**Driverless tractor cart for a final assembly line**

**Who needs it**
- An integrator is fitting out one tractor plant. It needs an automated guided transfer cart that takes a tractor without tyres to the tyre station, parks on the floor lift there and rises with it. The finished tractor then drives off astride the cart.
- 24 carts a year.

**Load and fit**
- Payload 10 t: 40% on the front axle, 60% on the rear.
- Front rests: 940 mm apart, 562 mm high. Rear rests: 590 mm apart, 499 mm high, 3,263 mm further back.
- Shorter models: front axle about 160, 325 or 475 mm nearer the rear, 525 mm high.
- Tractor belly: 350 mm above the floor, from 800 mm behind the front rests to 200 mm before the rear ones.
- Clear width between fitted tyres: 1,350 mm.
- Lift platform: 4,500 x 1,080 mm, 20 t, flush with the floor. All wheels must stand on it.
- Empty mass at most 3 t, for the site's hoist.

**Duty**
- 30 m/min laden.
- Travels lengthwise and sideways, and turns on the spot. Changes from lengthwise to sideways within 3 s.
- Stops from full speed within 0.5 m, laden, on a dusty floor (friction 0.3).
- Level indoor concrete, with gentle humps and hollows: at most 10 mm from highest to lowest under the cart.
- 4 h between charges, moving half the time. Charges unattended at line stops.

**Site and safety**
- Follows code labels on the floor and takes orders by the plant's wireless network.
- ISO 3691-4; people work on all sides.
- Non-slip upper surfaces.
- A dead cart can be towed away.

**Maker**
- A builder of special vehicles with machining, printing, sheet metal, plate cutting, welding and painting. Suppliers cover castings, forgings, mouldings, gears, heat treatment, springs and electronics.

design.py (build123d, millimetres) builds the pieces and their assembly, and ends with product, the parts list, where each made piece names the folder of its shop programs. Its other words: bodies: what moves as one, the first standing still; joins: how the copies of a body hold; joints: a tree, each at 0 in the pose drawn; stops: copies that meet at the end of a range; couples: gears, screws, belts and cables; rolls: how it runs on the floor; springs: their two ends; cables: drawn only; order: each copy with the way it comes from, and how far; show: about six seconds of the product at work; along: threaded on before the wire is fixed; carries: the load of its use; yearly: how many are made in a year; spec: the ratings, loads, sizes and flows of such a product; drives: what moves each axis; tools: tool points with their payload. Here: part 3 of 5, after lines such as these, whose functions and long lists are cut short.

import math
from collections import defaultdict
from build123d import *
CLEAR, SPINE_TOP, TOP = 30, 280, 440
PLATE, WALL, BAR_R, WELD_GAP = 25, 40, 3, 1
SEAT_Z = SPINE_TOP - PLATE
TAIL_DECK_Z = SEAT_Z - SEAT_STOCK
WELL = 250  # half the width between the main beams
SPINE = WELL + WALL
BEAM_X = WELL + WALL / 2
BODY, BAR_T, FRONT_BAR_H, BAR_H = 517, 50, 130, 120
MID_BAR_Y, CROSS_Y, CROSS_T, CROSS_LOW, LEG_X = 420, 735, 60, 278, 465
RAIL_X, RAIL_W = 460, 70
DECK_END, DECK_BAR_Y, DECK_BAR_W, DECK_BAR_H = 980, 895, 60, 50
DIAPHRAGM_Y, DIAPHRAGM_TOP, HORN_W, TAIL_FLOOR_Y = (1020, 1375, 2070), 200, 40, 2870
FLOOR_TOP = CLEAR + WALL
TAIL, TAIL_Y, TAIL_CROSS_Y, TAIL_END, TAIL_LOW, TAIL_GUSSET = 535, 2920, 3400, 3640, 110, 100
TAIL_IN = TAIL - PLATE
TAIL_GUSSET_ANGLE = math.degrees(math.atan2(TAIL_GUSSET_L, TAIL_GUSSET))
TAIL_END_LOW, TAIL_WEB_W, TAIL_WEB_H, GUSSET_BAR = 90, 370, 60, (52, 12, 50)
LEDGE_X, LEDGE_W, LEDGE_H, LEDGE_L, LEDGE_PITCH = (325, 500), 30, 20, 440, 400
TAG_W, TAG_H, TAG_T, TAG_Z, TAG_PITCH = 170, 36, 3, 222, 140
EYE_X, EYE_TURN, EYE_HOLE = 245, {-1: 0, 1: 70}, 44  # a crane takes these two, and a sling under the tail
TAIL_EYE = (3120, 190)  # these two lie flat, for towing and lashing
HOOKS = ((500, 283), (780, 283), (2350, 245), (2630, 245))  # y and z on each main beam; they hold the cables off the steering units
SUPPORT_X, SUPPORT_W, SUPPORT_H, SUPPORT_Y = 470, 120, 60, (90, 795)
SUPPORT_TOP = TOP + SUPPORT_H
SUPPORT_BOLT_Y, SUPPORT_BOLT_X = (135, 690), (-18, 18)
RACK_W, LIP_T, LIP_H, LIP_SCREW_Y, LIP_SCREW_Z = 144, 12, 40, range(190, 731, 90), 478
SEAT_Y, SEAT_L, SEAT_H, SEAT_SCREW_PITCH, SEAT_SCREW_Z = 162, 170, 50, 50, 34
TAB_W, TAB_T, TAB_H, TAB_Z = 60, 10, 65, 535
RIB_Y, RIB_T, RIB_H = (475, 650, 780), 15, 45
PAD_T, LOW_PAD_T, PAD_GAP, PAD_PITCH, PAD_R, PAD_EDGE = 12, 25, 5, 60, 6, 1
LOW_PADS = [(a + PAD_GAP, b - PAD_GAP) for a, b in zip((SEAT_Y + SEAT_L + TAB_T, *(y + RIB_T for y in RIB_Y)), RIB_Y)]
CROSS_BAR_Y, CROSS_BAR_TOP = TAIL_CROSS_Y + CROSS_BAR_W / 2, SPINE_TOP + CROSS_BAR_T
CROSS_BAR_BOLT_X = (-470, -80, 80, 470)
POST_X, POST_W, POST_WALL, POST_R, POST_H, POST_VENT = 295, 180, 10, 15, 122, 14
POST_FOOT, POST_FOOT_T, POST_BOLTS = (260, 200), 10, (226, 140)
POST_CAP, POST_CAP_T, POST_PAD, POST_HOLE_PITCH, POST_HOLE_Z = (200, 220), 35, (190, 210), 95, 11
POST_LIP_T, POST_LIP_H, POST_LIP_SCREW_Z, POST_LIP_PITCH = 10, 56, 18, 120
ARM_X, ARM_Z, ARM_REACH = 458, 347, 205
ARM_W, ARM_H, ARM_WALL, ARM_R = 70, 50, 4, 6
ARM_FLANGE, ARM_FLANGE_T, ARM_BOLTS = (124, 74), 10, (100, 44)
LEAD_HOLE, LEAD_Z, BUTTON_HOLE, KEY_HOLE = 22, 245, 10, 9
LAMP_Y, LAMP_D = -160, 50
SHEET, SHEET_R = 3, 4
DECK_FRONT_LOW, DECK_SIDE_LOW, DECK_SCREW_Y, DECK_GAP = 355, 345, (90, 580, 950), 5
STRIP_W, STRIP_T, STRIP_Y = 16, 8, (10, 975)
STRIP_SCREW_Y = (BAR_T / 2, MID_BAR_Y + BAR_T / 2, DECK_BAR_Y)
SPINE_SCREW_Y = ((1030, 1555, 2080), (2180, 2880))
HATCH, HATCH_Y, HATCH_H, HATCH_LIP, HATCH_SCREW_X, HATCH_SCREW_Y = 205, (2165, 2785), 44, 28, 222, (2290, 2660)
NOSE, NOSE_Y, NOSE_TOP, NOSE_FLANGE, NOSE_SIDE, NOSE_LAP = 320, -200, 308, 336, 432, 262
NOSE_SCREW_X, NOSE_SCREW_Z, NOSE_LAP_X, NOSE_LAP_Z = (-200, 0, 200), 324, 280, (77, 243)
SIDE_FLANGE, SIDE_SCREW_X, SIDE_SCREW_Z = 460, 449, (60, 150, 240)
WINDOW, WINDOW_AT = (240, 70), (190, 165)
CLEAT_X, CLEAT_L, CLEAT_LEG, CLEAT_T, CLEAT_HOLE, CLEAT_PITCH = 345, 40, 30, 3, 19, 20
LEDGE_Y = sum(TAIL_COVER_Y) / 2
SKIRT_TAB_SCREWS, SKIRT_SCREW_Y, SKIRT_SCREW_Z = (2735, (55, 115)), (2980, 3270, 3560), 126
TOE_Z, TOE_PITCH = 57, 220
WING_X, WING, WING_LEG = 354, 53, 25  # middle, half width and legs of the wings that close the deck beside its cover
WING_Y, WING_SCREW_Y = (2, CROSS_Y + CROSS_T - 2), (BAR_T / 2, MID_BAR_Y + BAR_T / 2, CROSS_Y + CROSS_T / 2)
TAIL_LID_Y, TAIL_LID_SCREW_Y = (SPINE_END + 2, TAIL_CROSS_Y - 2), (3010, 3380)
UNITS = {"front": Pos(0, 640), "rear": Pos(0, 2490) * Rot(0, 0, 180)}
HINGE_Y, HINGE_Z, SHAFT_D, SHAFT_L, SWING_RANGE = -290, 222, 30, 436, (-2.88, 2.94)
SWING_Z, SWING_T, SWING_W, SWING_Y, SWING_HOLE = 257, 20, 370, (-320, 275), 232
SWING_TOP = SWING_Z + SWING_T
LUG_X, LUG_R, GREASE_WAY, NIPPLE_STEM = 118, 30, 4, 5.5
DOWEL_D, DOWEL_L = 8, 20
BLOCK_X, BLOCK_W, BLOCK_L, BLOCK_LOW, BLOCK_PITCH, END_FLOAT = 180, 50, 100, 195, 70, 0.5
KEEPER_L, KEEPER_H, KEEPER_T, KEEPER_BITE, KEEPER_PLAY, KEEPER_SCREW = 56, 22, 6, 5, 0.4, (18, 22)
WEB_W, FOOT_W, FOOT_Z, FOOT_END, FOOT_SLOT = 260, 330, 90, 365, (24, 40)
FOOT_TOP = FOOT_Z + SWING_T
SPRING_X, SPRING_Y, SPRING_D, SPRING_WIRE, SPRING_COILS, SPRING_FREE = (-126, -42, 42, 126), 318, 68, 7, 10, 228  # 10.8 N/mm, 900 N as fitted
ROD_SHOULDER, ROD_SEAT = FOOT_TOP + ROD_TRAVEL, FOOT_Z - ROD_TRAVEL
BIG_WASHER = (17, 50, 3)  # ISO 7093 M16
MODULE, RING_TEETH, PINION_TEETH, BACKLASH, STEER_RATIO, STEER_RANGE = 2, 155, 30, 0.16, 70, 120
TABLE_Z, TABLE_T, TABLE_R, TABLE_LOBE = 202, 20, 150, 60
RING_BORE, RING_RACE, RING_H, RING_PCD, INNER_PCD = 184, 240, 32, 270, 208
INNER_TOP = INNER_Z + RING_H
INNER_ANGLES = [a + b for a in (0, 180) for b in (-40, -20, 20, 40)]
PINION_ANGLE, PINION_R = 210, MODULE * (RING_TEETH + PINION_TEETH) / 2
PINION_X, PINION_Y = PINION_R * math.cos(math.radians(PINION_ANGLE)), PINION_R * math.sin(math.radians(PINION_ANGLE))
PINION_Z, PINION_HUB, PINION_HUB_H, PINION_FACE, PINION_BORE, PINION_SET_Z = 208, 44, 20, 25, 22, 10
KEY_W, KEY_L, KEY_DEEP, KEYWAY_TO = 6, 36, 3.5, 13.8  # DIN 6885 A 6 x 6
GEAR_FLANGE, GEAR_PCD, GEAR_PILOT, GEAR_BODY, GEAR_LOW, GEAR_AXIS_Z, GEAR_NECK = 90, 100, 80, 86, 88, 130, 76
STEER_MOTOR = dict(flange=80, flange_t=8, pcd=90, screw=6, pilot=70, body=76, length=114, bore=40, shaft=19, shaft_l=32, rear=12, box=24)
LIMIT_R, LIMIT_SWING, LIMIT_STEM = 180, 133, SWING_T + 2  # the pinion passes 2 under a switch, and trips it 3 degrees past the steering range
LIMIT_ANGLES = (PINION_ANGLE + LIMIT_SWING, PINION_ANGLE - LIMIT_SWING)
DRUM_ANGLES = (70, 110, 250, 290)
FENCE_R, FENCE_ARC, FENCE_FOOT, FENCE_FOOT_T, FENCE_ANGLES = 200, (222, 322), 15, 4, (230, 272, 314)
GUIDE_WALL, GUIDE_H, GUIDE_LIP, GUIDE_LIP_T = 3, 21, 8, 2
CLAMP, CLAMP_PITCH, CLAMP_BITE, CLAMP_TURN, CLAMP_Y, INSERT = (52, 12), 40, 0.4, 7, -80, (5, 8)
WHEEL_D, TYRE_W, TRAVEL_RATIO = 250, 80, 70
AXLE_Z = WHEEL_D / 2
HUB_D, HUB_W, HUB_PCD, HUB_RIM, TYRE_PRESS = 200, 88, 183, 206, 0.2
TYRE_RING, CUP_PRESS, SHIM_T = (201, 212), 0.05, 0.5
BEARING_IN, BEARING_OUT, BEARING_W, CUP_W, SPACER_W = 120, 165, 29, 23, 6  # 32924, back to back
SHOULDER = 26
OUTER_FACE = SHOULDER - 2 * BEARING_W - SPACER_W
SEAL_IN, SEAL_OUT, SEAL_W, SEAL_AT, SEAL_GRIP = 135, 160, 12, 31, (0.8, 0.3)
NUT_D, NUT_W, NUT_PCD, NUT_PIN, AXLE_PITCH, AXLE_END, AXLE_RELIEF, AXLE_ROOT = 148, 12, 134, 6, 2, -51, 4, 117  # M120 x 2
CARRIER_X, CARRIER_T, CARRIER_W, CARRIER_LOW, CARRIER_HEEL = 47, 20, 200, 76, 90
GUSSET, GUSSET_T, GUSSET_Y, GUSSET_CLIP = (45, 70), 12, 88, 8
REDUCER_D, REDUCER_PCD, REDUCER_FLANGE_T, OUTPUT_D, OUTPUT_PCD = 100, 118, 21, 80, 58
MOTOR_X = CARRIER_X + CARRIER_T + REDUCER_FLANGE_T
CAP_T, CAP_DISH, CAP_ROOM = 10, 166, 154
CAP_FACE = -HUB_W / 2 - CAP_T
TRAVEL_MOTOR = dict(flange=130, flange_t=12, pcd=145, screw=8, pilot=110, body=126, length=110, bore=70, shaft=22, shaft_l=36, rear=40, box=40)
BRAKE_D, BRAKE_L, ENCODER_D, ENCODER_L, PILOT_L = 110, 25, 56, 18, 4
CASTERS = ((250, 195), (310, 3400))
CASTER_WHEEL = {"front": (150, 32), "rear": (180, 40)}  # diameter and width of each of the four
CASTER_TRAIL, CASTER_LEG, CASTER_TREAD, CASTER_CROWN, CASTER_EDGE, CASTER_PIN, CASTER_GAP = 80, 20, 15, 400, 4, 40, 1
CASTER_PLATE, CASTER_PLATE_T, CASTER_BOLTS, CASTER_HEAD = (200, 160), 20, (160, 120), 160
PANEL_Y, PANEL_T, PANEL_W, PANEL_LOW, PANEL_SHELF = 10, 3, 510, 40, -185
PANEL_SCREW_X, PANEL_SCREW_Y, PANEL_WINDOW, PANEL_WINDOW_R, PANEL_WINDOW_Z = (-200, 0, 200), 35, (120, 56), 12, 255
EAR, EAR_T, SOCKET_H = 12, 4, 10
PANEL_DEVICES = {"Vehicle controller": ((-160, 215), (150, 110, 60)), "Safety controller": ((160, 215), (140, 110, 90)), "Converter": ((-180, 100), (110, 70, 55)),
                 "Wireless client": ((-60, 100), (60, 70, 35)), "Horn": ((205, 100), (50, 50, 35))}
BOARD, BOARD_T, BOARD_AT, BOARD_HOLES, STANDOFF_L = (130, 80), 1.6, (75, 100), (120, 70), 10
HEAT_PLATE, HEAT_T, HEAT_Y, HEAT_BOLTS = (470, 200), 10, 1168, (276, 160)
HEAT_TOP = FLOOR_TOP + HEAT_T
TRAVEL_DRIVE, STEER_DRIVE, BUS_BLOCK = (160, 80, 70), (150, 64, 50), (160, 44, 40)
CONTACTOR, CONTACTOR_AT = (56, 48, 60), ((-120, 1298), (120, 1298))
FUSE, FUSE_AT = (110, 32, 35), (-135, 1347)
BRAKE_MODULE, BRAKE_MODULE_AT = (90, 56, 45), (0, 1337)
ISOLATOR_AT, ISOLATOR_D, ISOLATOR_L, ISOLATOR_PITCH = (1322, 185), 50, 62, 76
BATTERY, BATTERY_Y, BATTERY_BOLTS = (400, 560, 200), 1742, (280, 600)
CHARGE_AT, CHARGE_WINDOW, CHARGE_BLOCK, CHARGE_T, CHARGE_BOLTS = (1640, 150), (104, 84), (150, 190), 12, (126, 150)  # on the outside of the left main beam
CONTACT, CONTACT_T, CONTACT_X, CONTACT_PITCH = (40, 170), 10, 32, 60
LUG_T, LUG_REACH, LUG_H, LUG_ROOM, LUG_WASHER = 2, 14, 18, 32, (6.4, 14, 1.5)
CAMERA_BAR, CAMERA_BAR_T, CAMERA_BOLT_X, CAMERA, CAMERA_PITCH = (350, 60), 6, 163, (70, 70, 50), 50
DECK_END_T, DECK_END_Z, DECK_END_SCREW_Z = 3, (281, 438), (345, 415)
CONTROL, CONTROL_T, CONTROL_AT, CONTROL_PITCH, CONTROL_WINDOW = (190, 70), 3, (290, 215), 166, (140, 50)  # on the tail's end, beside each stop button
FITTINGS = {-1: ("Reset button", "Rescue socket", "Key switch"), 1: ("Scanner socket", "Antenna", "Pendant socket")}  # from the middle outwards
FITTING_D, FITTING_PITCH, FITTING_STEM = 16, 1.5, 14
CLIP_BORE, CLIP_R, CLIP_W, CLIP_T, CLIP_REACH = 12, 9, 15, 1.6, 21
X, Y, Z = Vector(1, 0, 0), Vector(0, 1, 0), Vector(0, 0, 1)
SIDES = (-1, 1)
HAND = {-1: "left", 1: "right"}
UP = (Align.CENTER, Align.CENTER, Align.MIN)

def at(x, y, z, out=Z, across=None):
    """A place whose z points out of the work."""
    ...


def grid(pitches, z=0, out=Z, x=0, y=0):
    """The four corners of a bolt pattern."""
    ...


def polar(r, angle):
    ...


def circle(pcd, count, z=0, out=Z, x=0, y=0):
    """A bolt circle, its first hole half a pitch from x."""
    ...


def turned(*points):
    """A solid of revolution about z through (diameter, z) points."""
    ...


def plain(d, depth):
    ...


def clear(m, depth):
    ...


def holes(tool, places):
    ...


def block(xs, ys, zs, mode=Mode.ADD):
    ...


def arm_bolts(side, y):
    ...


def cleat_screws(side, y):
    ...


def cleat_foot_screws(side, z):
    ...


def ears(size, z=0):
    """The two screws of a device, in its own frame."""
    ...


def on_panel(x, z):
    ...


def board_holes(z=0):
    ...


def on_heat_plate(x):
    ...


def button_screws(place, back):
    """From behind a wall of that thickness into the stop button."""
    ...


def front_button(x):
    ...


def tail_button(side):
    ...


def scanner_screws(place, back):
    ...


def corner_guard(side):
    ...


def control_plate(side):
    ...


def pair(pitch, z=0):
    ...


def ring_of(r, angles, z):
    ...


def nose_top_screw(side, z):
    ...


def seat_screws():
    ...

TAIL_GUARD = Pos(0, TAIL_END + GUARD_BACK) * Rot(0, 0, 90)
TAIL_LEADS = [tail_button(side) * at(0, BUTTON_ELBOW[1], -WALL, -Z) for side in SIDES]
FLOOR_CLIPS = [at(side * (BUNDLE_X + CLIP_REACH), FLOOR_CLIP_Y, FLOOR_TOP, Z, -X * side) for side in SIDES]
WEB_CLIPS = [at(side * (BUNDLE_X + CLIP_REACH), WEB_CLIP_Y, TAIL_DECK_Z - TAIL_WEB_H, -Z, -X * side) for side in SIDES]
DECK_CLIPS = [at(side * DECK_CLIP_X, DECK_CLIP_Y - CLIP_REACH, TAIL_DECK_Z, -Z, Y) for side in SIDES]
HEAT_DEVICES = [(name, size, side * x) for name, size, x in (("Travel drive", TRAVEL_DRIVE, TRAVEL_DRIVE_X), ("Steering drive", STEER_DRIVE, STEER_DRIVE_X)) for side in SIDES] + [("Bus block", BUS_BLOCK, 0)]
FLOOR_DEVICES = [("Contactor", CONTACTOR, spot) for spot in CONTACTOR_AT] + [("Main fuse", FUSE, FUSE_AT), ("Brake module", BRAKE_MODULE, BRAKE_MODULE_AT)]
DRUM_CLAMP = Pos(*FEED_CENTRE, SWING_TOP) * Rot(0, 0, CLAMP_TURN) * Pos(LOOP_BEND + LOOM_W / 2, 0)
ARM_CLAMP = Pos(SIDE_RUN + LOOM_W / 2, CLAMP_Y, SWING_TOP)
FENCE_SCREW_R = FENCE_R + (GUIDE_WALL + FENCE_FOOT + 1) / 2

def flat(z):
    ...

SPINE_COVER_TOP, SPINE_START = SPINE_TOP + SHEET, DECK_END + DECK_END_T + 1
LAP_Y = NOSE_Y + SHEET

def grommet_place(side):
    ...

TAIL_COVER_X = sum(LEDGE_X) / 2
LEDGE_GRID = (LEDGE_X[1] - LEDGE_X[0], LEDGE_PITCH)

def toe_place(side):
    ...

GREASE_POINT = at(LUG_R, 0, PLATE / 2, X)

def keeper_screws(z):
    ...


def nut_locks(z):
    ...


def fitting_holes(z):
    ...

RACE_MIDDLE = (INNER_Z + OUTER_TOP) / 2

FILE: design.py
def square_flange(side, corner, z, thickness):
    """A motor flange: a square with its corners turned off."""
    with BuildSketch(flat(z)) as outline:
        Rectangle(side, side)
        Circle(corner / 2, mode=Mode.INTERSECT)
    extrude(outline.sketch, thickness)


def make_motor_housing(m):
    with BuildPart() as housing:
        square_flange(m["flange"], m["pcd"] + 2.5 * m["screw"], 0, m["flange_t"])
        with BuildSketch():
            RegularPolygon(m["body"] / 2, 8, major_radius=False, rotation=22.5)
        extrude(amount=m["length"])
        add(plain(m["pilot"], PILOT_L))
        block((-m["box"] / 2, m["box"] / 2), (m["body"] / 2, m["body"] / 2 + 28), (m["length"] - 36, m["length"] - 6))
        holes(plain(m["body"] - 10, m["length"] - 28), [at(0, 0, m["length"] - 14)])
        holes(plain(m["shaft"] + 0.1, m["length"] + PILOT_L), [at(0, 0, m["length"])])
        holes(clear(m["screw"], m["flange_t"]), circle(m["pcd"], 4, m["flange_t"]))
    return housing.part


def make_motor_stator(m):
    bore, out, end = m["bore"] + 1, m["body"] - 10, m["length"]
    with BuildPart() as stator:
        add(turned((bore + 6, 17), (out - 8, 17), (out - 8, 27), (out, 27), (out, end - 27), (out - 8, end - 27), (out - 8, end - 17), (bore + 6, end - 17), (bore, end - 27), (bore, 27)))
    return stator.part


def make_motor_rotor(m):
    shaft, end = m["shaft"], m["length"]
    with BuildPart() as rotor:
        add(turned((0, -m["shaft_l"]), (shaft - 2, -m["shaft_l"]), (shaft, 1 - m["shaft_l"]), (shaft, 14.1), (shaft + 8, 14.1), (shaft + 8, 27), (m["bore"], 27), (m["bore"], end - 27),
                   (shaft + 8, end - 27), (shaft + 8, end - 14.1), (shaft, end - 14.1), (shaft, end + m["rear"]), (0, end + m["rear"])))
    return rotor.part


def make_brake():
    shaft = TRAVEL_MOTOR["shaft"] + 1
    with BuildPart() as brake:
        add(turned((shaft, 0), (BRAKE_D, 0), (BRAKE_D, BRAKE_L), (shaft, BRAKE_L), (shaft, 9.2), (BRAKE_D - 14, 9.2), (BRAKE_D - 14, 3.8), (shaft, 3.8)))
    return brake.part


def make_encoder(m):
    with BuildPart() as encoder:
        add(turned((m["shaft"] + 1, 0), (ENCODER_D, 0), (ENCODER_D, ENCODER_L), (0, ENCODER_L), (0, ENCODER_L - 2), (m["shaft"] + 1, ENCODER_L - 2)))
    return encoder.part


def make_input_shaft(m, length):
    """The sun shaft of a reducer, with its slit clamp hub on the motor's shaft."""
    hub, deep = m["shaft"] + 14, m["shaft_l"] + 2
    with BuildPart() as shaft:
        add(turned((0, -length), (16, -length), (16, -deep - 6), (hub, -deep - 6), (hub, -PILOT_L - 2), (m["shaft"], -PILOT_L - 2), (m["shaft"], -deep), (0, -deep)))
        block((-0.75, 0.75), (0, hub), (-PILOT_L, -24), Mode.SUBTRACT)
    return shaft.part


OUTPUT_FACE, OUTPUT_INNER = CAP_FACE + SHIM_T, -20


def make_wheel_reducer():
    m, back = TRAVEL_MOTOR, CARRIER_X + CARRIER_T
    with BuildPart() as housing:
        square_flange(m["flange"], m["pcd"] + 2.5 * m["screw"], back, REDUCER_FLANGE_T)
        add(turned((0, back), (REDUCER_D - 0.04, back), (REDUCER_D - 0.04, CAP_FACE + 7), (REDUCER_D - 2, CAP_FACE + 6), (0, CAP_FACE + 6)))
        add(turned((0, MOTOR_X), (m["pilot"] + 0.04, MOTOR_X), (m["pilot"] + 0.04, MOTOR_X - PILOT_L - 0.5), (36.2, MOTOR_X - PILOT_L - 0.5), (36.2, MOTOR_X - 44.2), (16.1, MOTOR_X - 44.2), (16.1, OUTPUT_INNER + 0.1),
                   (OUTPUT_D + 6.1, OUTPUT_INNER + 0.1), (OUTPUT_D + 6.1, OUTPUT_INNER - 10.1), (OUTPUT_D + 0.1, OUTPUT_INNER - 10.1), (OUTPUT_D + 0.1, CAP_FACE), (0, CAP_FACE)), mode=Mode.SUBTRACT)
        holes(turned((0, 0), (14, 0), (14, -13), (9, -13), (9, -REDUCER_FLANGE_T), (0, -REDUCER_FLANGE_T)), circle(REDUCER_PCD, 8, MOTOR_X))
        holes(plain(8, 18), circle(m["pcd"], 4, MOTOR_X))
    return housing.part


def make_wheel_reducer_output():
    with BuildPart() as output:
        add(turned((0, OUTPUT_FACE), (OUTPUT_D, OUTPUT_FACE), (OUTPUT_D, OUTPUT_INNER - 10), (OUTPUT_D + 6, OUTPUT_INNER - 10), (OUTPUT_D + 6, OUTPUT_INNER), (16.2, OUTPUT_INNER), (16.2, OUTPUT_INNER - 6), (0, OUTPUT_INNER - 6)))
        holes(plain(10, 18), circle(OUTPUT_PCD, 6, OUTPUT_FACE, -Z))
    return output.part


STEER_INPUT = at(0, GEAR_NECK, GEAR_AXIS_Z, Y, -X)
GEAR_STEM, GEAR_FLANGE_T = 40, 10


def make_steering_reducer():
    m = STEER_MOTOR
    with BuildPart() as adapter:
        square_flange(m["flange"], m["pcd"] + 2.5 * m["screw"], -14, 14)
        add(plain(54, GEAR_NECK - 20))
    with BuildPart() as housing:
        square_flange(GEAR_FLANGE, GEAR_PCD + 16, TABLE_Z - GEAR_FLANGE_T, GEAR_FLANGE_T)
        add(turned((0, GEAR_LOW), (GEAR_BODY, GEAR_LOW), (GEAR_BODY, TABLE_Z), (GEAR_PILOT - 0.04, TABLE_Z), (GEAR_PILOT - 0.04, TABLE_Z + PILOT_L - 1), (GEAR_PILOT - 2, TABLE_Z + PILOT_L), (0, TABLE_Z + PILOT_L)))
        add(STEER_INPUT * adapter.part)
        add(turned((0, 109.9), (GEAR_STEM + 0.1, 109.9), (GEAR_STEM + 0.1, 196.1), (30.1, 196.1), (30.1, PINION_Z), (0, PINION_Z)), mode=Mode.SUBTRACT)
        holes(turned((0, 0), (m["pilot"] + 0.04, 0), (m["pilot"] + 0.04, -PILOT_L - 0.5), (33.2, -PILOT_L - 0.5), (33.2, -40.2), (16.1, -40.2), (16.1, -GEAR_NECK), (0, -GEAR_NECK)), [STEER_INPUT])
        holes(plain(6, 14), [STEER_INPUT * p for p in circle(m["pcd"], 4)])
        holes(clear(6, GEAR_FLANGE_T), circle(GEAR_PCD, 4, TABLE_Z))
    return housing.part


KEY_Z = PINION_Z + 4


def make_key():
    with BuildPart() as key:
        with BuildSketch(Plane.YZ.offset(PINION_BORE / 2 - KEY_DEEP)):
            with Locations((0, KEY_Z + KEY_L / 2)):
                SlotOverall(KEY_L, KEY_W, rotation=90)
        extrude(amount=KEY_W)
    return key.part


def make_steering_output():
    top, seat = PINION_Z + PINION_HUB_H + PINION_FACE - 1, PINION_BORE - 0.02
    key = make_key()
    with BuildPart() as shaft:
        add(turned((0, 110), (GEAR_STEM, 110), (GEAR_STEM, 196), (30, 196), (30, PINION_Z), (seat, PINION_Z), (seat, top - 1), (seat - 2, top), (0, top)))
        add(key, mode=Mode.SUBTRACT)
    return shaft.part


def make_bearing_cone():  # with its rollers and cage as one cone
    with BuildPart() as cone:
        add(turned((BEARING_IN + 3, 0), (152, 0), (140, BEARING_W), (BEARING_IN, BEARING_W), (BEARING_IN, 1.5)))
    return cone.part


def make_bearing_cup():
    front = BEARING_W - CUP_W
    with BuildPart() as cup:
        add(turned((152.1 - 12 * front / BEARING_W, front), (BEARING_OUT - 1, front), (BEARING_OUT, front + 0.5), (BEARING_OUT, BEARING_W - 1), (BEARING_OUT - 2, BEARING_W), (140.1, BEARING_W)))
    return cup.part


def make_lip_seal():
    lip, rim = SEAL_IN - SEAL_GRIP[0], SEAL_OUT + SEAL_GRIP[1]
    with BuildPart() as seal:
        add(turned((rim, 0), (rim, SEAL_W), (SEAL_IN + 3, SEAL_W), (lip, 4), (lip, 2), (SEAL_IN + 5, 2), (SEAL_IN + 7, SEAL_W - 3), (SEAL_OUT - 5, SEAL_W - 3), (SEAL_OUT - 5, 0)))
    return seal.part


def make_cable_lug():
    with BuildPart() as lug:
        with BuildSketch():
            SlotCenterPoint((0, -LUG_REACH / 2), (0, 0), 12)
        extrude(amount=LUG_T)
        with Locations((0, -LUG_REACH)):
            Cylinder(4.5, LUG_H, align=UP)
        holes(clear(6, LUG_T), [at(0, 0, LUG_T)])
    return lug.part


def make_limit_switch():
    with BuildPart() as switch:
        add(plain(12, LIMIT_STEM))
        with BuildSketch():
            RegularPolygon(8.5, 6, major_radius=False)
        extrude(amount=4)
        Cylinder(6, 12, align=UP)
    return switch.part


def make_device(size, sockets, fins=0):
    """A cased electrical unit with two ears, and a keyed socket (u, v, diameter of its cable) for each lead."""
    width, height, depth = size
    with BuildPart() as device:
        with BuildSketch():
            RectangleRounded(width, height, 4)
            if fins:
                with GridLocations(12, height, fins, 2):
                    Rectangle(6, 8, mode=Mode.SUBTRACT)
        extrude(amount=depth)
        with BuildSketch():
            RectangleRounded(width + 2 * EAR, min(height - 10, 40), 3)
        extrude(amount=EAR_T)
        with BuildSketch(flat(depth)):
            for mode, wall in ((Mode.ADD, 2.5), (Mode.SUBTRACT, 0.3)):
                for u, v, d in sockets:
                    with Locations((u, v)):
                        Circle(d / 2 + wall, mode=mode)
                        Rectangle(d / 2 + wall + 0.8, 1 + wall, align=(Align.MIN, Align.CENTER), mode=mode)
        extrude(amount=SOCKET_H)
        holes(clear(5, EAR_T), ears(size, EAR_T))
    return device.part


def make_battery():
    width, length, height = BATTERY
    with BuildPart() as battery:
        with BuildSketch():
            RectangleRounded(width, length, 10)
        extrude(amount=height)
        with BuildSketch():
            with Locations([(a * BATTERY_BOLTS[0] / 2, 0) for a in SIDES]):  # feet at the ends, so that it lifts out between the cables
                RectangleRounded(40, BATTERY_BOLTS[1] + 26, 6)
        extrude(amount=6)
        for a in SIDES:
            block((-60, 60), (a * 180, a * 220), (height - 20, height), Mode.SUBTRACT)
        holes(clear(10, 6), grid(BATTERY_BOLTS, 6))
    return battery.part


KNOB_STEM = ((0, -20), (22, -20), (22, -12), (14, -12), (14, EAR_T))


def make_isolator():
    with BuildPart() as body:
        with BuildSketch():
            RectangleRounded(ISOLATOR_PITCH + 18, ISOLATOR_D + 16, 8)
        extrude(amount=EAR_T)
        add(plain(ISOLATOR_D, ISOLATOR_L))
        add(turned(*KNOB_STEM, (0, EAR_T)), mode=Mode.SUBTRACT)
        holes(clear(5, EAR_T), [at(a * ISOLATOR_PITCH / 2, 0, EAR_T) for a in SIDES])
    return body.part


def make_isolator_knob():
    with BuildPart() as knob:
        add(turned(*KNOB_STEM, (ISOLATOR_D, EAR_T), (ISOLATOR_D - 4, 14), (0, 14)))
        block((-6, 6), (-22, 22), (14, 30))
    return knob.part


def make_camera():
    with BuildPart() as camera:
        with BuildSketch():
            RectangleRounded(*CAMERA[:2], 6)
        extrude(amount=-CAMERA[2])
        with Locations((0, 0, -CAMERA[2])):
            add(turned((0, 0), (64, 0), (64, -10), (44, -10), (40, -4), (28, -4), (28, -14), (0, -14)))
        holes(plain(5, 12), [at(a * CAMERA_PITCH / 2, 0, 0) for a in SIDES])
    return camera.part


def make_fitting(head, height):
    """A panel fitting with an M16 x 1.5 stem."""
    with BuildPart() as fitting:
        add(turned((0, -FITTING_STEM), (FITTING_D, -FITTING_STEM), (FITTING_D, 0), (head, 0), (head, height - 4), (head - 8, height), (0, height)))
    return fitting.part


# ================================================================ where each copy goes, in the order of assembly
PLACES, BODIES, JOINS, ORDER = defaultdict(list), defaultdict(list, frame=[]), [], []
JOINTS, COUPLES, STOPS, SPRINGS, DRIVES, WHEELS = [], [], [], [], [], []


def copy(piece, place, body="frame"):
    PLACES[piece].append(place)
    BODIES[body].append(name := f"{piece}-{len(PLACES[piece])}")
    return name


def put(steps, way, travel, *names):
    steps.append({"put": list(names), "from": [round(v, 4) for v in way], "travel": travel})
    return names


def fit(steps, piece, place, way, travel, body="frame"):
    return put(steps, way, travel, copy(piece, place, body))[0]


def fit_all(steps, piece, places, travel, body="frame"):
    """Copies that go in along their own axes, such as screws."""
    ways = defaultdict(list)
    for place in places:
        ways[tuple(round(v, 4) for v in Plane(place).z_dir)].append(copy(piece, place, body))
    return [name for way, names in ways.items() for name in put(steps, way, travel, *names)]


def screws(steps, kind, places, body="frame"):
    return fit_all(steps, kind, places, int(kind.rpartition("x")[2]) + 2, body)


def fit_group(steps, name, inner, way, travel):
    steps.append({"group": name, "steps": inner})
    put(steps, way, travel, "@" + name)


def join(kind, one, *others):
    JOINS.extend([one, other, kind] for other in others)


def hinge(name, on, moves, place, **more):
    JOINTS.append({"name": name, "type": "hinge", "on": on, "moves": moves, "at": list(place.position), "axis": [round(v, 4) for v in Plane(place).z_dir], **more})


def weld_frame(steps):
    """MAG fillet welds, laid in turn on both sides, and the hinge seats welded through; the frame is then stress relieved, milled and drilled."""
    beams = {-1: fit(steps, "Main beam left", Pos(-BEAM_X, 0), -X, 100)}
    floor, tail_floor = (fit(steps, name, Pos(), X, 100) for name in ("Floor plate", "Tail floor"))
    beams[1] = fit(steps, "Main beam right", Pos(BEAM_X, 0), X, 100)
    both = list(beams.values())
    for plate, ys in ((floor, DIAPHRAGM_Y), (tail_floor, (TAIL_Y,))):
        join("weld", plate, *both)
        for y in ys:
            join("weld", fit(steps, "Diaphragm", Pos(0, y), Z, 400), plate, *both)
    for unit in UNITS.values():
        join("weld", fit(steps, "Spring bridge", unit * Pos(0, SPRING_Y, SEAT_Z), Z, 200), *both)
        for side in SIDES:
            join("weld", fit(steps, "Hinge seat", at(side * WELL, (unit * Pos(0, HINGE_Y)).position.Y, SEAT_Z, Z, X * side), Z, 200), beams[side])
    for side in SIDES:
        join("weld", fit(steps, "Caster pad", at(side * CASTERS[0][0], CASTERS[0][1], SEAT_Z, Z, X * side), -Z, 250), beams[side])
        for y, z in HOOKS:
            join("weld", fit(steps, "Cable hook", at(side * WELL, y, z, Z, X * side), -X * side, 60), beams[side])
    front = fit(steps, "Front bar", Pos(), -Y, 60)
    middle = fit(steps, "Mid bar", Pos(0, MID_BAR_Y + BAR_T / 2, TOP), Z, 130)
    cross = fit(steps, "Cross plate", Pos(0, CROSS_Y), Z, 420)
    for bar in (front, middle, cross, fit(steps, "Deck bar", Pos(0, DECK_BAR_Y, TOP), Z, 60)):
        join("weld", bar, *both)
    for side in SIDES:
        join("weld", fit(steps, "Front rail", Pos(side * RAIL_X, BAR_T, TOP), Z, 130), front, middle)
        join("weld", fit(steps, "Back rail", Pos(side * RAIL_X, MID_BAR_Y + BAR_T, TOP), Z, 130), middle, cross)
    deck = fit(steps, "Tail deck", Pos(), Z, 200)
    join("weld", deck, *both, fit(steps, "Tail web", Pos(0, TAIL_CROSS_Y), -Z, 250))
    join("weld", fit(steps, "Tail bearer", Pos(0, TAIL_Y + WALL, SPINE_TOP), Z, 200), "Diaphragm-4", deck)
    end = fit(steps, "Tail end", Pos(), Y, 50)
    join("weld", end, deck)
    for side in SIDES:
        wall = fit(steps, "Tail front", Pos(side * (SPINE + TAIL_IN) / 2, TAIL_Y, TAIL_LOW), X * side, 240)
        join("weld", wall, beams[side], deck)
        join("weld", fit(steps, f"Tail side {HAND[side]}", Pos(side * (TAIL - PLATE / 2), 0), X * side, 50), wall, deck, end)
        slant = Pos(side * (WELL - TAIL_GUSSET), TAIL_CROSS_Y, TAIL_DECK_Z) * Rot(0, 0, -TAIL_GUSSET_ANGLE * side)
        join("weld", fit(steps, "Tail gusset", slant * Pos(side * (GUSSET_BAR[0] / 2 + GUSSET_BAR[1]), GUSSET_BAR[1] / 2), -Z, 250), deck)
        for x in LEDGE_X:
            join("weld", fit(steps, "Ledge", Pos(side * x, LEDGE_Y, SPINE_TOP), Z, 180), deck)

def build_drive(steps, end, unit):
    """One steer-drive unit with its swing arm, built on the bench and raised into the frame."""
    arm, table, wheel, pinion, steer_rotor, travel_rotor = (f"{end} {part}" for part in ("arm", "turntable", "wheel", "pinion", "steering rotor", "travel rotor"))
    across, along = Plane(unit).x_dir, Plane(unit).y_dir
    axle = unit * at(0, 0, AXLE_Z, X, Y)
    motor = axle * Pos(0, 0, MOTOR_X)
    gearbox = unit * Pos(PINION_X, PINION_Y)
    output = gearbox * Rot(0, 0, PINION_ANGLE)
    steer = gearbox * STEER_INPUT
    pivot = lambda x, side: unit * at(side * x, HINGE_Y, HINGE_Z, X * side, Y * side)
    bench, hub_steps, wheel_steps, gear_steps, arm_steps, drum_steps = [], [], [], [], [], []

    turntable = fit(bench, "Turntable", unit * Pos(0, 0, TABLE_Z), Z, 30, table)
    carrier = fit(bench, "Wheel carrier", axle * Pos(0, 0, CARRIER_X), -Z, 30, table)
    join("weld", carrier, turntable)
    for side in SIDES:
        join("weld", fit(bench, "Carrier gusset", unit * Pos(CARRIER_X + CARRIER_T, side * GUSSET_Y, TABLE_Z), -Z, 160, table), carrier, turntable)

    hub = fit(hub_steps, "Hub", axle, across, 100, wheel)
    tyre = fit(hub_steps, "Drive tyre", axle * Pos(0, 0, -TYRE_W / 2), -across, 90, wheel)
    fit(hub_steps, "Tyre ring", axle * Pos(0, 0, -HUB_W / 2), -across, 20, wheel)
    seal = fit(hub_steps, "Lip seal", axle * Pos(0, 0, SEAL_AT), across, 20, wheel)
    bearings = []
    for place in (axle * at(0, 0, SHOULDER, -Z), axle * Pos(0, 0, OUTER_FACE)):
        if bearings:
            fit(hub_steps, "Cup spacer", axle * Pos(0, 0, OUTER_FACE + BEARING_W), -across, 50, wheel)
            fit(hub_steps, "Cone spacer", axle * Pos(0, 0, OUTER_FACE + BEARING_W), -across, 50, table)
        bearings.append(put(hub_steps, -across, 80, copy("Bearing cone", place, table), copy("Bearing cup", place, wheel)))
    join("press", hub, tyre, seal, *(cup for _, cup in bearings))
    fit(wheel_steps, "Stub axle", axle, across, 100, table)  # the cones slide on, and the nut draws them solid against their spacer
    fit_group(wheel_steps, f"{end} hub", hub_steps, -across, 100)
    fit(wheel_steps, "Axle nut", axle * Pos(0, 0, OUTER_FACE - NUT_W), -across, 20, table)
    screws(wheel_steps, "Set screw M5x8", [axle * p for p in nut_locks(OUTER_FACE - 8)], table)
    fit(wheel_steps, "Drive cap", axle, -across, 20, wheel)
    screws(wheel_steps, "Cap screw M8x25", [axle * p for p in circle(HUB_PCD, 8, CAP_FACE, -Z)], wheel)
    fit(wheel_steps, "Output shim", axle * Pos(0, 0, CAP_FACE), across, 110, wheel)
    fit_group(bench, f"{end} wheel set", wheel_steps, -Z, 210)

    _, sun, flange = put(bench, across, 210, copy("Wheel reducer", axle, table), copy("Wheel reducer input", motor, travel_rotor), copy("Wheel reducer output", axle, wheel))
    screws(bench, "Cap screw M8x40", [axle * p for p in circle(REDUCER_PCD, 8, MOTOR_X - 13)], table)
    screws(bench, "Cap screw M10x25", [axle * p for p in circle(OUTPUT_PCD, 6, CAP_FACE - CAP_T, -Z)], wheel)
    back = motor * Pos(0, 0, TRAVEL_MOTOR["length"])
    _, stator, rotor, *_ = put(bench, across, 70, copy("Travel motor housing", motor, table), copy("Travel stator", motor, table), copy("Travel rotor", motor, travel_rotor), copy("Travel brake", back, table),
                                       copy("Brake disc", back * Pos(0, 0, 4), travel_rotor), copy("Travel encoder", back * Pos(0, 0, BRAKE_L), table))
    join("clamp", sun, rotor)
    screws(bench, "Cap screw M8x25", [motor * p for p in circle(TRAVEL_MOTOR["pcd"], 4, TRAVEL_MOTOR["flange_t"])], table)
    COUPLES.append({"follows": travel_rotor, "drive": wheel, "ratio": TRAVEL_RATIO, "between": [sun, flange], "unit": True})
    # The motor's 7.96 N m goes through 70:1 at 90%; its drive holds the peak to the 560 N m that the reducer bears.
    DRIVES.append({"joint": wheel, "by": [stator, rotor], "rated": 500, "peak": 560, "speed": 257, "brake": True})
    WHEELS.append([wheel, tyre])

    _, bevel, shaft = put(gear_steps, -Z, 100, copy("Steering reducer", gearbox, table), copy("Steering reducer input", steer, steer_rotor), copy("Steering reducer output", output, pinion))
    radial = Plane(output).x_dir
    fit(gear_steps, "Key", output, radial, 60, pinion)
    small = fit(gear_steps, "Pinion", output * Pos(0, 0, PINION_Z), Z, 50, pinion)
    screws(gear_steps, "Set screw M5x8", [output * at(PINION_BORE / 2 - KEY_DEEP + KEY_W + 8, 0, PINION_Z + PINION_SET_Z, X)], pinion)
    fit_group(bench, f"{end} steering gear", gear_steps, -Z, 260)
    screws(bench, "Cap screw M6x25", [gearbox * p for p in circle(GEAR_PCD, 4, TABLE_Z - GEAR_FLANGE_T, -Z)], table)
    _, stator, rotor, _ = put(bench, along, 180, copy("Steering motor housing", steer, table), copy("Steering stator", steer, table), copy("Steering rotor", steer, steer_rotor),
                              copy("Steering encoder", steer * Pos(0, 0, STEER_MOTOR["length"]), table))
    join("clamp", bevel, rotor)
    screws(bench, "Cap screw M6x20", [steer * p for p in circle(STEER_MOTOR["pcd"], 4, STEER_MOTOR["flange_t"])], table)
    _, ring = put(bench, Z, 40, copy("Slewing ring inner", unit, table), copy("Slewing ring gear", unit, arm))
    screws(bench, "Cap screw M10x50", [unit * p for p in ring_of(INNER_PCD / 2, INNER_ANGLES, INNER_TOP)], table)
    COUPLES.append({"follows": pinion, "drive": f"{end} steering", "ratio": RING_TEETH / PINION_TEETH, "between": [small, ring]})
    COUPLES.append({"follows": steer_rotor, "drive": pinion, "ratio": STEER_RATIO, "between": [bevel, shaft], "unit": True})
    # The motor's 2.39 N m goes through 70:1 and 155:30 at 80%; its drive holds the peak to what the teeth bear.
    DRIVES.append({"joint": f"{end} steering", "by": [stator, rotor], "rated": 690, "peak": 1000, "speed": 50, "brake": False})

    plate = fit(arm_steps, "Swing plate", unit * Pos(0, 0, SWING_Z), Z, 30, arm)
    web = fit(arm_steps, "Swing web", unit * Pos(0, SWING_Y[1], FOOT_TOP), -Z, 30, arm)
    foot = fit(arm_steps, "Swing foot", unit * Pos(0, SPRING_Y, FOOT_Z), -Z, 30, arm)
    lugs = [fit(arm_steps, "Swing lug", pivot(LUG_X, side), -Z, 180, arm) for side in SIDES]
    join("weld", plate, web, *lugs)
    join("weld", web, foot)
    for side, lug in zip(SIDES, lugs):
        join("press", fit(arm_steps, "Hinge bush", pivot(LUG_X + PLATE, side), across * side, 60, arm), lug)
    fit_all(arm_steps, "Grease nipple", [pivot(LUG_X, side) * GREASE_POINT for side in SIDES], 20, arm)
    fit_group(bench, f"{end} swing arm", arm_steps, Z, 200)
    screws(bench, "Sunk screw M10x40", [unit * p for p in circle(RING_PCD, 8, SWING_TOP)], arm)
    fit_all(bench, "Limit switch", [unit * p for p in ring_of(LIMIT_R, LIMIT_ANGLES, SWING_TOP)], 35, arm)

    drum = fit(drum_steps, "Lead drum", unit, Z, 20, table)
    join("press", drum, *fit_all(drum_steps, "Insert M4", [unit * DRUM_CLAMP * p for p in pair(CLAMP_PITCH)], 30, table))
    fit_group(bench, f"{end} drum", drum_steps, Z, 50)
    screws(bench, "Sunk screw M5x35", [unit * p for p in ring_of(INNER_PCD / 2, DRUM_ANGLES, SWING_TOP)], table)
    fit(bench, "Lead fence", unit, Z, 30, arm)
    screws(bench, "Cap screw M5x12", [unit * p for p in ring_of(FENCE_SCREW_R, FENCE_ANGLES, SWING_TOP + FENCE_FOOT_T)], arm)
    for clamp, body in ((DRUM_CLAMP, table), (ARM_CLAMP, arm)):
        fit(bench, "Lead clamp", unit * clamp, Z, 30, body)
        screws(bench, "Sunk screw M4x30", [unit * clamp * p for p in pair(CLAMP_PITCH, GUIDE_H)], body)

    fit(bench, "Hinge shaft", pivot(0, 1), across, 470)
    for side in SIDES:
        pillow = pivot(BLOCK_X - BLOCK_W / 2 + END_FLOAT, side)
        hinge_block = fit(bench, "Hinge block", pillow, across * side, 90)
        join("press", fit(bench, "Dowel", unit * Pos(side * (BLOCK_X + END_FLOAT), HINGE_Y, SEAT_Z - DOWEL_L / 2), Z, 60), hinge_block)
        fit(bench, "Keeper", pillow * Pos(0, 0, BLOCK_W), Z, 60)
        screws(bench, "Cap screw M6x16", [pillow * p for p in keeper_screws(BLOCK_W + KEEPER_T)])
    spots = [unit * Pos(x, SPRING_Y) for x in SPRING_X]
    for spring, spot in zip(fit_all(bench, "Suspension spring", [p * Pos(0, 0, FOOT_TOP) for p in spots], 200), spots):
        SPRINGS.append({"copy": spring, "from": ["frame", list(spot.position + Z * SEAT_Z)], "to": [arm, list(spot.position + Z * FOOT_TOP)]})
    rods = fit_all(bench, "Guide rod", spots, 270)
    washers = fit_all(bench, "Stop washer", [p * at(0, 0, ROD_SEAT, -Z) for p in spots], 60)
    fit_all(bench, "Lock nut M16", [p * at(0, 0, ROD_SEAT - BIG_WASHER[2], -Z) for p in spots], 55)  # a bench press holds the springs down meanwhile

    fit_group(steps, f"{end} drive", bench, -Z, 300)
    screws(steps, "Cap screw M12x80", [unit * p for p in grid((2 * (BLOCK_X + END_FLOAT), BLOCK_PITCH), BLOCK_LOW, -Z, y=HINGE_Y)])
    screws(steps, "Sunk screw M12x45", [p * Pos(0, 0, SPINE_TOP) for p in spots])

    hinge(f"{end} suspension", "frame", arm, pivot(0, 1), range=list(SWING_RANGE), holds_by="load")
    hinge(f"{end} steering", arm, table, unit * Pos(0, 0, RACE_MIDDLE), range=[-STEER_RANGE, STEER_RANGE])
    hinge(wheel, table, wheel, axle)
    hinge(travel_rotor, table, travel_rotor, motor)
    hinge(pinion, table, pinion, gearbox * Pos(0, 0, PINION_Z))
    hinge(steer_rotor, table, steer_rotor, steer)
    STOPS.extend({"joint": f"{end} suspension", "at": angle, "between": [foot, stop]} for angle, stop in zip(SWING_RANGE, (washers[0], rods[0])))


def fit_caster(steps, end, side, x, y):  # the four wheels turn each on its own bearings; they are one body here
    name, kind, (d, width) = f"{end} {HAND[side]} caster", f"{end.title()} caster", CASTER_WHEEL[end]
    fork, wheels, place = f"{name} fork", f"{name} wheels", Pos(side * x, y)
    hubs = [place * at(a * (CASTER_LEG / 2 + CASTER_GAP + k * (width + CASTER_GAP)), CASTER_TRAIL, d / 2, X * a) for a in SIDES for k in (0, 1)]
    cores, treads = ([copy(f"{kind} {part}", hub, wheels) for hub in hubs] for part in ("wheel", "tread"))
    put(steps, -Z, 270, copy(f"{kind} plate", place), copy(f"{kind} fork", place, fork), *cores, *treads)
    screws(steps, "Sunk screw M12x45", [place * p for p in grid(CASTER_BOLTS, SPINE_TOP)])
    hinge(f"{name} swivel", "frame", fork, place * Pos(0, 0, SEAT_Z - CASTER_PLATE_T - 12))
    hinge(f"{name} roll", fork, wheels, place * at(0, CASTER_TRAIL, d / 2, X))
    WHEELS.append([f"{name} roll", *treads])


def fit_scanner(steps, guard):
    put(steps, Plane(guard).x_dir, 150, copy("Scanner housing", guard), copy("Scanner optics", guard))


def fit_tail_scanner(steps):
    guard_steps = []
    join("press", "Tail end-1", *fit_all(steps, "Lead sleeve", TAIL_LEADS, WALL + 5))
    join("weld", fit(guard_steps, "Scanner guard", TAIL_GUARD, Y, 20), fit(guard_steps, "Scanner roof", TAIL_GUARD, Z, 20))
    fit_scanner(guard_steps, TAIL_GUARD)
    fit_group(steps, "tail scanner", guard_steps, Y, 20)
    screws(steps, "Cap screw M5x55", scanner_screws(TAIL_GUARD, WALL))


def fit_button(steps, place, screw, wall):
    put(steps, Plane(place).z_dir, 150, *(copy(f"Stop button {part}", place) for part in ("base", "cover", "mushroom")))
    fit_all(steps, screw, button_screws(place, wall), ARM_H + 15)


def fit_electrics(steps):
    panel_steps, heat_steps, camera_steps, charge_steps = [], [], [], []
    panel = fit(panel_steps, "Electrical panel", Pos(), -Y, 20)
    fit(panel_steps, "Edge trim", on_panel(0, PANEL_WINDOW_Z), -Y, 200)
    board = on_panel(*BOARD_AT)
    join("press", panel, *put(panel_steps, Y, 50, *(copy("Standoff", board * p) for p in board_holes(-PANEL_T))))
    fit(panel_steps, "Interface board", board * Pos(0, 0, STANDOFF_L - PANEL_T), -Y, 200)
    screws(panel_steps, "Cap screw M3x6", [board * p for p in board_holes(STANDOFF_L - PANEL_T + BOARD_T)])
    mounts = [on_panel(*spot) * p for spot, size in PANEL_DEVICES.values() for p in ears(size)]
    join("press", panel, *fit_all(panel_steps, "Clinch nut M5", [p * at(0, 0, -PANEL_T, -Z) for p in mounts], 50))
    for name, (spot, size) in PANEL_DEVICES.items():
        fit(panel_steps, name, on_panel(*spot), -Y, 200)
    screws(panel_steps, "Cap screw M5x10", [p * Pos(0, 0, EAR_T) for p in mounts])
    fit_group(steps, "panel", panel_steps, -Y, 60)
    screws(steps, "Cap screw M6x12", [at(x, PANEL_SCREW_Y, TOP - FRONT_BAR_H - PANEL_T, -Z) for x in PANEL_SCREW_X])

    bar = Pos(0, CASTERS[0][1], SPINE_TOP)
    fit(camera_steps, "Camera bar", bar, Z, 20)
    fit(camera_steps, "Code camera", bar, -Z, 20)
    screws(camera_steps, "Cap screw M5x16", [bar * Pos(a * CAMERA_PITCH / 2, 0, CAMERA_BAR_T) for a in SIDES])
    fit_group(steps, "camera", camera_steps, Z, 230)
    screws(steps, "Cap screw M6x16", [bar * Pos(a * CAMERA_BOLT_X, 0, CAMERA_BAR_T) for a in SIDES])

    shoe = at(-SPINE, *CHARGE_AT, -X, Z)
    terminals = [shoe * at(a * CONTACT_X, LUG_REACH / 2, CHARGE_T, -Z, -X) for a in SIDES]
    holders = [shoe * p for p in grid((2 * CONTACT_X, CONTACT_PITCH), 0, -Z)]
    fit(charge_steps, "Charging block", shoe, -X, 20)
    fit_all(charge_steps, "Charging contact", [shoe * p for p in pair(2 * CONTACT_X, CHARGE_T)], 20)
    fit_all(charge_steps, "Contact washer", holders, 20)
    screws(charge_steps, "Cap screw M6x20", [p * Pos(0, 0, LUG_WASHER[2]) for p in holders])
    fit_all(charge_steps, "Cable lug", terminals, 20)
    fit_all(charge_steps, "Contact washer", [p * Pos(0, 0, LUG_T) for p in terminals], 20)
    screws(charge_steps, "Cap screw M6x12", [p * Pos(0, 0, LUG_T + LUG_WASHER[2]) for p in terminals])
    fit_group(steps, "charging shoe", charge_steps, -X, 300)
    screws(steps, "Sunk screw M6x20", [shoe * p for p in grid(CHARGE_BOLTS, CHARGE_T)])

    fit(heat_steps, "Heat plate", Pos(0, HEAT_Y, FLOOR_TOP), Z, 20)
    for name, size, x in HEAT_DEVICES:
        fit(heat_steps, name, on_heat_plate(x), Z, 80)
    screws(heat_steps, "Cap screw M5x12", [on_heat_plate(x) * p for _, size, x in HEAT_DEVICES for p in ears(size, EAR_T)])
    fit_group(steps, "drives", heat_steps, Z, 400)
    screws(steps, "Cap screw M8x20", grid(HEAT_BOLTS, HEAT_TOP, y=HEAT_Y))
    for name, size, spot in FLOOR_DEVICES:
        fit(steps, name, Pos(*spot, FLOOR_TOP), Z, 400)
    screws(steps, "Cap screw M5x12", [Pos(*spot, FLOOR_TOP) * p for _, size, spot in FLOOR_DEVICES for p in ears(size, EAR_T)])
    isolator = at(-SPINE, *ISOLATOR_AT, -X, Y)
    put(steps, -X, 320, copy("Isolator", isolator), copy("Isolator knob", isolator))
    screws(steps, "Cap screw M5x12", [isolator * Pos(a * ISOLATOR_PITCH / 2, 0, EAR_T) for a in SIDES])
    fit(steps, "Battery", Pos(0, BATTERY_Y, FLOOR_TOP), Z, 400)
    screws(steps, "Cap screw M10x25", grid(BATTERY_BOLTS, FLOOR_TOP + 6, y=BATTERY_Y))

    fit(steps, "Deck end", Pos(0, DECK_END), Z, 170)
    screws(steps, "Button screw M6x12", [at(side * BEAM_X, DECK_END + DECK_END_T, z, Y) for side in SIDES for z in DECK_END_SCREW_Z])
    for side in SIDES:
        plate, control_steps = control_plate(side), []
        fit(control_steps, "Control plate", plate, Y, 20)
        for name, hole in zip(FITTINGS[side], fitting_holes(CONTROL_T)):
            fit(control_steps, name, plate * hole, Y, 40)
            fit(control_steps, "Fitting nut", plate * hole * at(0, 0, -CONTROL_T, -Z), -Y, 20)
        fit_group(steps, f"{HAND[side]} control plate", control_steps, Y, 150)
        screws(steps, "Button screw M6x12", [plate * p for p in pair(CONTROL_PITCH, CONTROL_T)])
    clips = FLOOR_CLIPS + WEB_CLIPS + DECK_CLIPS
    fit_all(steps, "Cable clip", clips, 280)
    screws(steps, "Cap screw M6x12", [p * Pos(0, 0, CLIP_T) for p in clips])


def fit_covers(steps):
    for side in SIDES:
        cover_steps = []
        cover = fit(cover_steps, f"Side cover {HAND[side]}", Pos(), X * side, 20)
        top = fit(cover_steps, f"Corner top {HAND[side]}", Pos(0, 0, NOSE_TOP - SHEET / 2), Z, 20)
        tab_place = nose_top_screw(side, NOSE_TOP - 2 * SHEET) * Rot(0, 0, 90 - 90 * side)
        tab = fit(cover_steps, "Nose tab", tab_place, -Z, 290)
        join("weld", top, cover, tab)  # TIG
        join("press", tab, *fit_all(cover_steps, "Clinch nut M5", [tab_place * Rot(180, 0, 0)], 290))
        join("press", cover, *fit_all(cover_steps, "Clinch nut M5", [at(side * NOSE_LAP_X, LAP_Y + SHEET, z, Y) for z in NOSE_LAP_Z], 20))
        join("press", top, *fit_all(cover_steps, "Clinch nut M4", [p * Rot(180, 0, 0) for p in cleat_foot_screws(side, NOSE_TOP - SHEET)], 290))
        join("glue", cover, fit(cover_steps, "Side pane", at(side * (NOSE_SIDE - SHEET), *WINDOW_AT, -X * side, Y), -X * side, 180))
        fit_all(cover_steps, "Cover grommet", [grommet_place(side)], 20)
        fit(cover_steps, "Cleat", at(side * CLEAT_X, 0, NOSE_TOP, Z, -X), Z, 20)
        screws(cover_steps, "Button screw M4x10", cleat_foot_screws(side, NOSE_TOP + CLEAT_T))
        fit_group(steps, f"{HAND[side]} side cover", cover_steps, X * side, 290)
        screws(steps, "Button screw M4x10", cleat_screws(side, -CLEAT_T))
        screws(steps, "Button screw M5x10", [at(side * SIDE_SCREW_X, CROSS_Y - SHEET, z, -Y) for z in SIDE_SCREW_Z])
        toe, skirt_steps = toe_place(side), []
        fit(skirt_steps, f"Tail skirt {HAND[side]}", Pos(), X * side, 20)
        fit(skirt_steps, "Toe bar", toe * Pos(0, 0, -SHEET), Z, 100)
        screws(skirt_steps, "Button screw M5x10", [toe * p for p in pair(TOE_PITCH)])
        fit_group(steps, f"{HAND[side]} tail skirt", skirt_steps, X * side, 260)
        screws(steps, "Button screw M5x10", [at(side * (SPINE + SHEET), SKIRT_TAB_SCREWS[0], z, X * side) for z in SKIRT_TAB_SCREWS[1]])
        screws(steps, "Button screw M6x12", [at(side * (TAIL + SHEET), y, SKIRT_SCREW_Z, X * side) for y in SKIRT_SCREW_Y])
        tail = Pos(side * TAIL_COVER_X, LEDGE_Y, SPINE_TOP + LEDGE_H)
        fit(steps, "Tail cover", tail, Z, 170)
        screws(steps, "Button screw M6x12", [tail * p for p in grid(LEDGE_GRID, SHEET)])
    fit(steps, "Nose cover", Pos(), -Y, 210)
    screws(steps, "Button screw M6x12", [at(x, -SHEET, NOSE_SCREW_Z, -Y) for x in NOSE_SCREW_X])
    screws(steps, "Button screw M5x10", [at(side * NOSE_LAP_X, NOSE_Y, z, -Y) for side in SIDES for z in NOSE_LAP_Z] + [nose_top_screw(side, NOSE_TOP) for side in SIDES])
    lid_steps = []
    cover = fit(lid_steps, "Drive cover", Pos(), Z, 20)
    join("press", cover, *fit_all(lid_steps, "Clinch nut M5", [at(side * HATCH_SCREW_X, y, SPINE_TOP, -Z) for side in SIDES for y in HATCH_SCREW_Y], 45))
    fit_group(steps, "drive cover", lid_steps, Z, 210)
    screws(steps, "Button screw M6x12", [at(side * BEAM_X, y, SPINE_COVER_TOP) for side in SIDES for y in SPINE_SCREW_Y[1]])
    fit(steps, "Hatch", Pos(), Z, 170)
    screws(steps, "Button screw M5x10", [at(side * HATCH_SCREW_X, y, SPINE_COVER_TOP + SHEET) for side in SIDES for y in HATCH_SCREW_Y])
    fit(steps, "Deck cover", Pos(), Z, 110)
    screws(steps, "Button screw M6x12", [at(side * BEAM_X, y, TOP + SHEET) for side in SIDES for y in DECK_SCREW_Y])
    fit(steps, "Deck strip", Pos(0, 0, TOP + SHEET), Z, 20)
    screws(steps, "Sunk screw M5x20", [at(0, y, TOP + SHEET + STRIP_T) for y in STRIP_SCREW_Y])
    wings = [Pos(side * WING_X, 0, TOP) for side in SIDES]
    fit_all(steps, "Deck wing", wings, 40)
    screws(steps, "Button screw M5x10", [wing * Pos(0, y, SHEET) for wing in wings for y in WING_SCREW_Y])
    steps.append({"put": [copy("Battery cover", Pos())], "path": [[0, 0, 45], [0, 32, 0], [0, 0, 200]]})  # after the covers beside it, as it is the first to come off
    screws(steps, "Button screw M6x12", [at(side * BEAM_X, y, SPINE_COVER_TOP) for side in SIDES for y in SPINE_SCREW_Y[0]])
    fit_all(steps, "Lifting eye", [at(side * EYE_X, DECK_BAR_Y, TOP, Z, polar(1, EYE_TURN[side])) for side in SIDES] + [at(side * TAIL, *TAIL_EYE, X * side, Y) for side in SIDES], 40)
    tag = at(0, TAIL_CROSS_Y, TAG_Z, -Y, X)
    fit(steps, "Tail plate", tag, -Y, 100)
    screws(steps, "Black screw M8x12", [tag * Pos(a * TAG_PITCH / 2, 0, TAG_T) for a in SIDES])
    fit(steps, "Tail lid", Pos(), Z, 170)
    screws(steps, "Button screw M6x12", [at(side * BEAM_X, y, SPINE_COVER_TOP) for side in SIDES for y in TAIL_LID_SCREW_Y])


def fit_corner(steps, side):
    arm_steps, arm = [], Pos(side * ARM_X, 0)
    guard = corner_guard(side)
    flange = fit(arm_steps, "Arm flange", arm * at(0, 0, ARM_Z, -Y, X), Y, 20)
    tube = fit(arm_steps, "Arm tube", arm, -Y, 20)
    boss = fit(arm_steps, "Lamp boss", arm * Pos(0, LAMP_Y, ARM_Z + ARM_H / 2 - ARM_WALL), -Y, 100)
    post = fit(arm_steps, f"Arm post {HAND[side]}", arm, -Z, 60)
    join("weld", tube, flange, boss, post)
    join("weld", fit(arm_steps, "Scanner roof", guard, -Z, 20), post, fit(arm_steps, "Scanner guard", guard, -Z, 20))
    fit_all(arm_steps, "Post grommet", [arm * at(-side * ARM_W / 2, -ARM_REACH, LEAD_Z, X * -side)], 70)
    fit_scanner(arm_steps, guard)
    screws(arm_steps, "Black screw M5x16", scanner_screws(guard, 0))
    fit_button(arm_steps, front_button(side * ARM_X), "Cap screw M4x12", ARM_WALL)
    lamp = arm * Pos(0, LAMP_Y, ARM_Z + ARM_H / 2)
    put(arm_steps, Z, 20, copy("Lamp base", lamp), copy("Lamp dome", lamp))
    fit_group(steps, f"{HAND[side]} corner", arm_steps, -Y, 220)
    screws(steps, "Cap screw M8x25", arm_bolts(side, -ARM_FLANGE_T))


def fit_supports(steps):
    for side in SIDES:
        middle, rack_steps = side * SUPPORT_X, []
        fit(steps, f"Support beam {HAND[side]}", Pos(middle, 0), Z, 80)
        screws(steps, "Sunk screw M12x80", [at(side * RAIL_X + x, y, SUPPORT_TOP) for x in SUPPORT_BOLT_X for y in SUPPORT_BOLT_Y])
        lip = fit(rack_steps, "Rack lip", Pos(middle + side * (RACK_W - LIP_T) / 2, 0), Z, 20)
        seat_place = at(middle, SEAT_Y + SEAT_L / 2, SUPPORT_TOP, Z, X * side)
        seat = fit(rack_steps, "Pad seat", seat_place, Z, 20)
        join("weld", lip, seat, *(fit(rack_steps, "Pad rib", Pos(middle, y, SUPPORT_TOP), Z, 60) for y in RIB_Y))
        for way in SIDES:
            tab = Pos(middle - way * side * (RACK_W - TAB_W) / 2, SEAT_Y + SEAT_L / 2 + way * (SEAT_L + TAB_T) / 2, TAB_Z)
            join("weld", seat, fit(rack_steps, "Seat tab", tab, Z, 30))
        fit_group(steps, f"{HAND[side]} pad rack", rack_steps, Z, 60)
        screws(steps, "Black screw M8x25", [at(middle + side * RACK_W / 2, y, LIP_SCREW_Z, X * side) for y in LIP_SCREW_Y])
        screws(steps, "Black screw M8x12", [seat_place * p for p in seat_screws()])
        pads = [("High pad", SEAT_Y + SEAT_L / 2, SUPPORT_TOP + SEAT_H, PAD_T, "Sunk screw M6x20")]
        pads += [(f"Low pad {letter}", sum(ys) / 2, SUPPORT_TOP, LOW_PAD_T, "Sunk screw M6x35") for letter, ys in zip("ABC", LOW_PADS)]
        for name, y, z, thickness, screw in pads:
            fit(steps, name, Pos(middle, y, z), Z, 110)
            screws(steps, screw, [at(middle + a * PAD_PITCH / 2, y, z + thickness) for a in SIDES])
    fit(steps, "Cross bar", Pos(0, CROSS_BAR_Y, SPINE_TOP), Z, 330)
    screws(steps, "Sunk screw M12x60", [at(x, CROSS_BAR_Y, CROSS_BAR_TOP) for x in CROSS_BAR_BOLT_X])
    for side in SIDES:
        post_steps, foot = [], at(side * POST_X, CROSS_BAR_Y, CROSS_BAR_TOP, Z, X * side)
        cap = foot * Pos(0, 0, POST_FOOT_T + POST_H)
        plate = fit(post_steps, "Post foot", foot, Z, 20)
        tube = fit(post_steps, "Post tube", foot * Pos(0, 0, POST_FOOT_T), Z, 20)
        join("weld", tube, plate, fit(post_steps, "Post cap", cap, Z, 20))
        fit(post_steps, "Post pad", cap * Pos(0, 0, POST_CAP_T), Z, 20)
        screws(post_steps, "Sunk screw M6x20", [cap * Pos(a * PAD_PITCH / 2, 0, POST_CAP_T + PAD_T) for a in SIDES])
        fit_group(steps, f"{HAND[side]} post", post_steps, Z, 290)
        screws(steps, "Cap screw M12x30", [foot * p for p in grid(POST_BOLTS, POST_FOOT_T)])
        fit(steps, "Post lip", cap * Pos(-POST_CAP[0] / 2, 0), Z, 160)
        screws(steps, "Black screw M10x25", [cap * at(-POST_CAP[0] / 2 - POST_LIP_T, a * POST_LIP_PITCH / 2, POST_LIP_SCREW_Z, -X) for a in SIDES])


weld_frame(ORDER)
for end, unit in UNITS.items():
    build_drive(ORDER, end, unit)
fit_tail_scanner(ORDER)
for side in SIDES:
    fit_button(ORDER, tail_button(side), "Cap screw M4x50", WALL)
for end, spot in zip(UNITS, CASTERS):
    for side in SIDES:
        fit_caster(ORDER, end, side, *spot)
fit_electrics(ORDER)
fit_covers(ORDER)
for side in SIDES:
    fit_corner(ORDER, side)
fit_supports(ORDER)


def copies(name, piece):
    return [place * piece for place in PLACES[name]]


# ================================================================ cables
BEND_RADIUS = 3.7  # cable diameters
ORANGE, RED, BLACK, GREEN, GREY, YELLOW_PVC, VIOLET = (f"{colour} plastic" for colour in ("orange", "red", "black", "green", "grey", "yellow", "purple"))
LANE_X, LANE_Z, LANE_DROP = (224, 232, 240), (297, 305, 313), 61  # columns and rows beside the front drive; behind it they drop under the spring bridge
LOW_LANE = [z - LANE_DROP for z in LANE_Z]
HOOK_AIR, HOOK_RAMP, CLIP_RUN = 3, 60, 16  # the rear hooks lift the lanes over the turntable at full bump; a lead runs straight on both sides of a hook or clip
INNER_LOW, INNER_HIGH, OUTER_LOW, OUTER_HIGH = ((out, up) for out in SIDES for up in SIDES)  # the quarters of a bundle
WINDOW_X, WINDOW_Z = (21, 33, 45), (240, 255, 270)  # the same columns and rows in the panel's window
DIVE_Y, DIVE_OUT, DIVE_DROP = (135, 285), 73, 76  # a unit's leads leave the swing plate in a free span, which takes up the suspension's travel
LEAD_UNDER_TABLE = 196
TRAVEL_TOP, STEER_TOP, BUS_TOP = (HEAT_TOP + size[2] for size in (TRAVEL_DRIVE, STEER_DRIVE, BUS_BLOCK))
CONTACTOR_TOP, FUSE_TOP, MODULE_TOP = (FLOOR_TOP + size[2] for size in (CONTACTOR, FUSE, BRAKE_MODULE))
BATTERY_FRONT, BATTERY_BACK = (BATTERY_Y + a * BATTERY[1] / 2 for a in SIDES)
ISOLATOR_END = ISOLATOR_L - SPINE
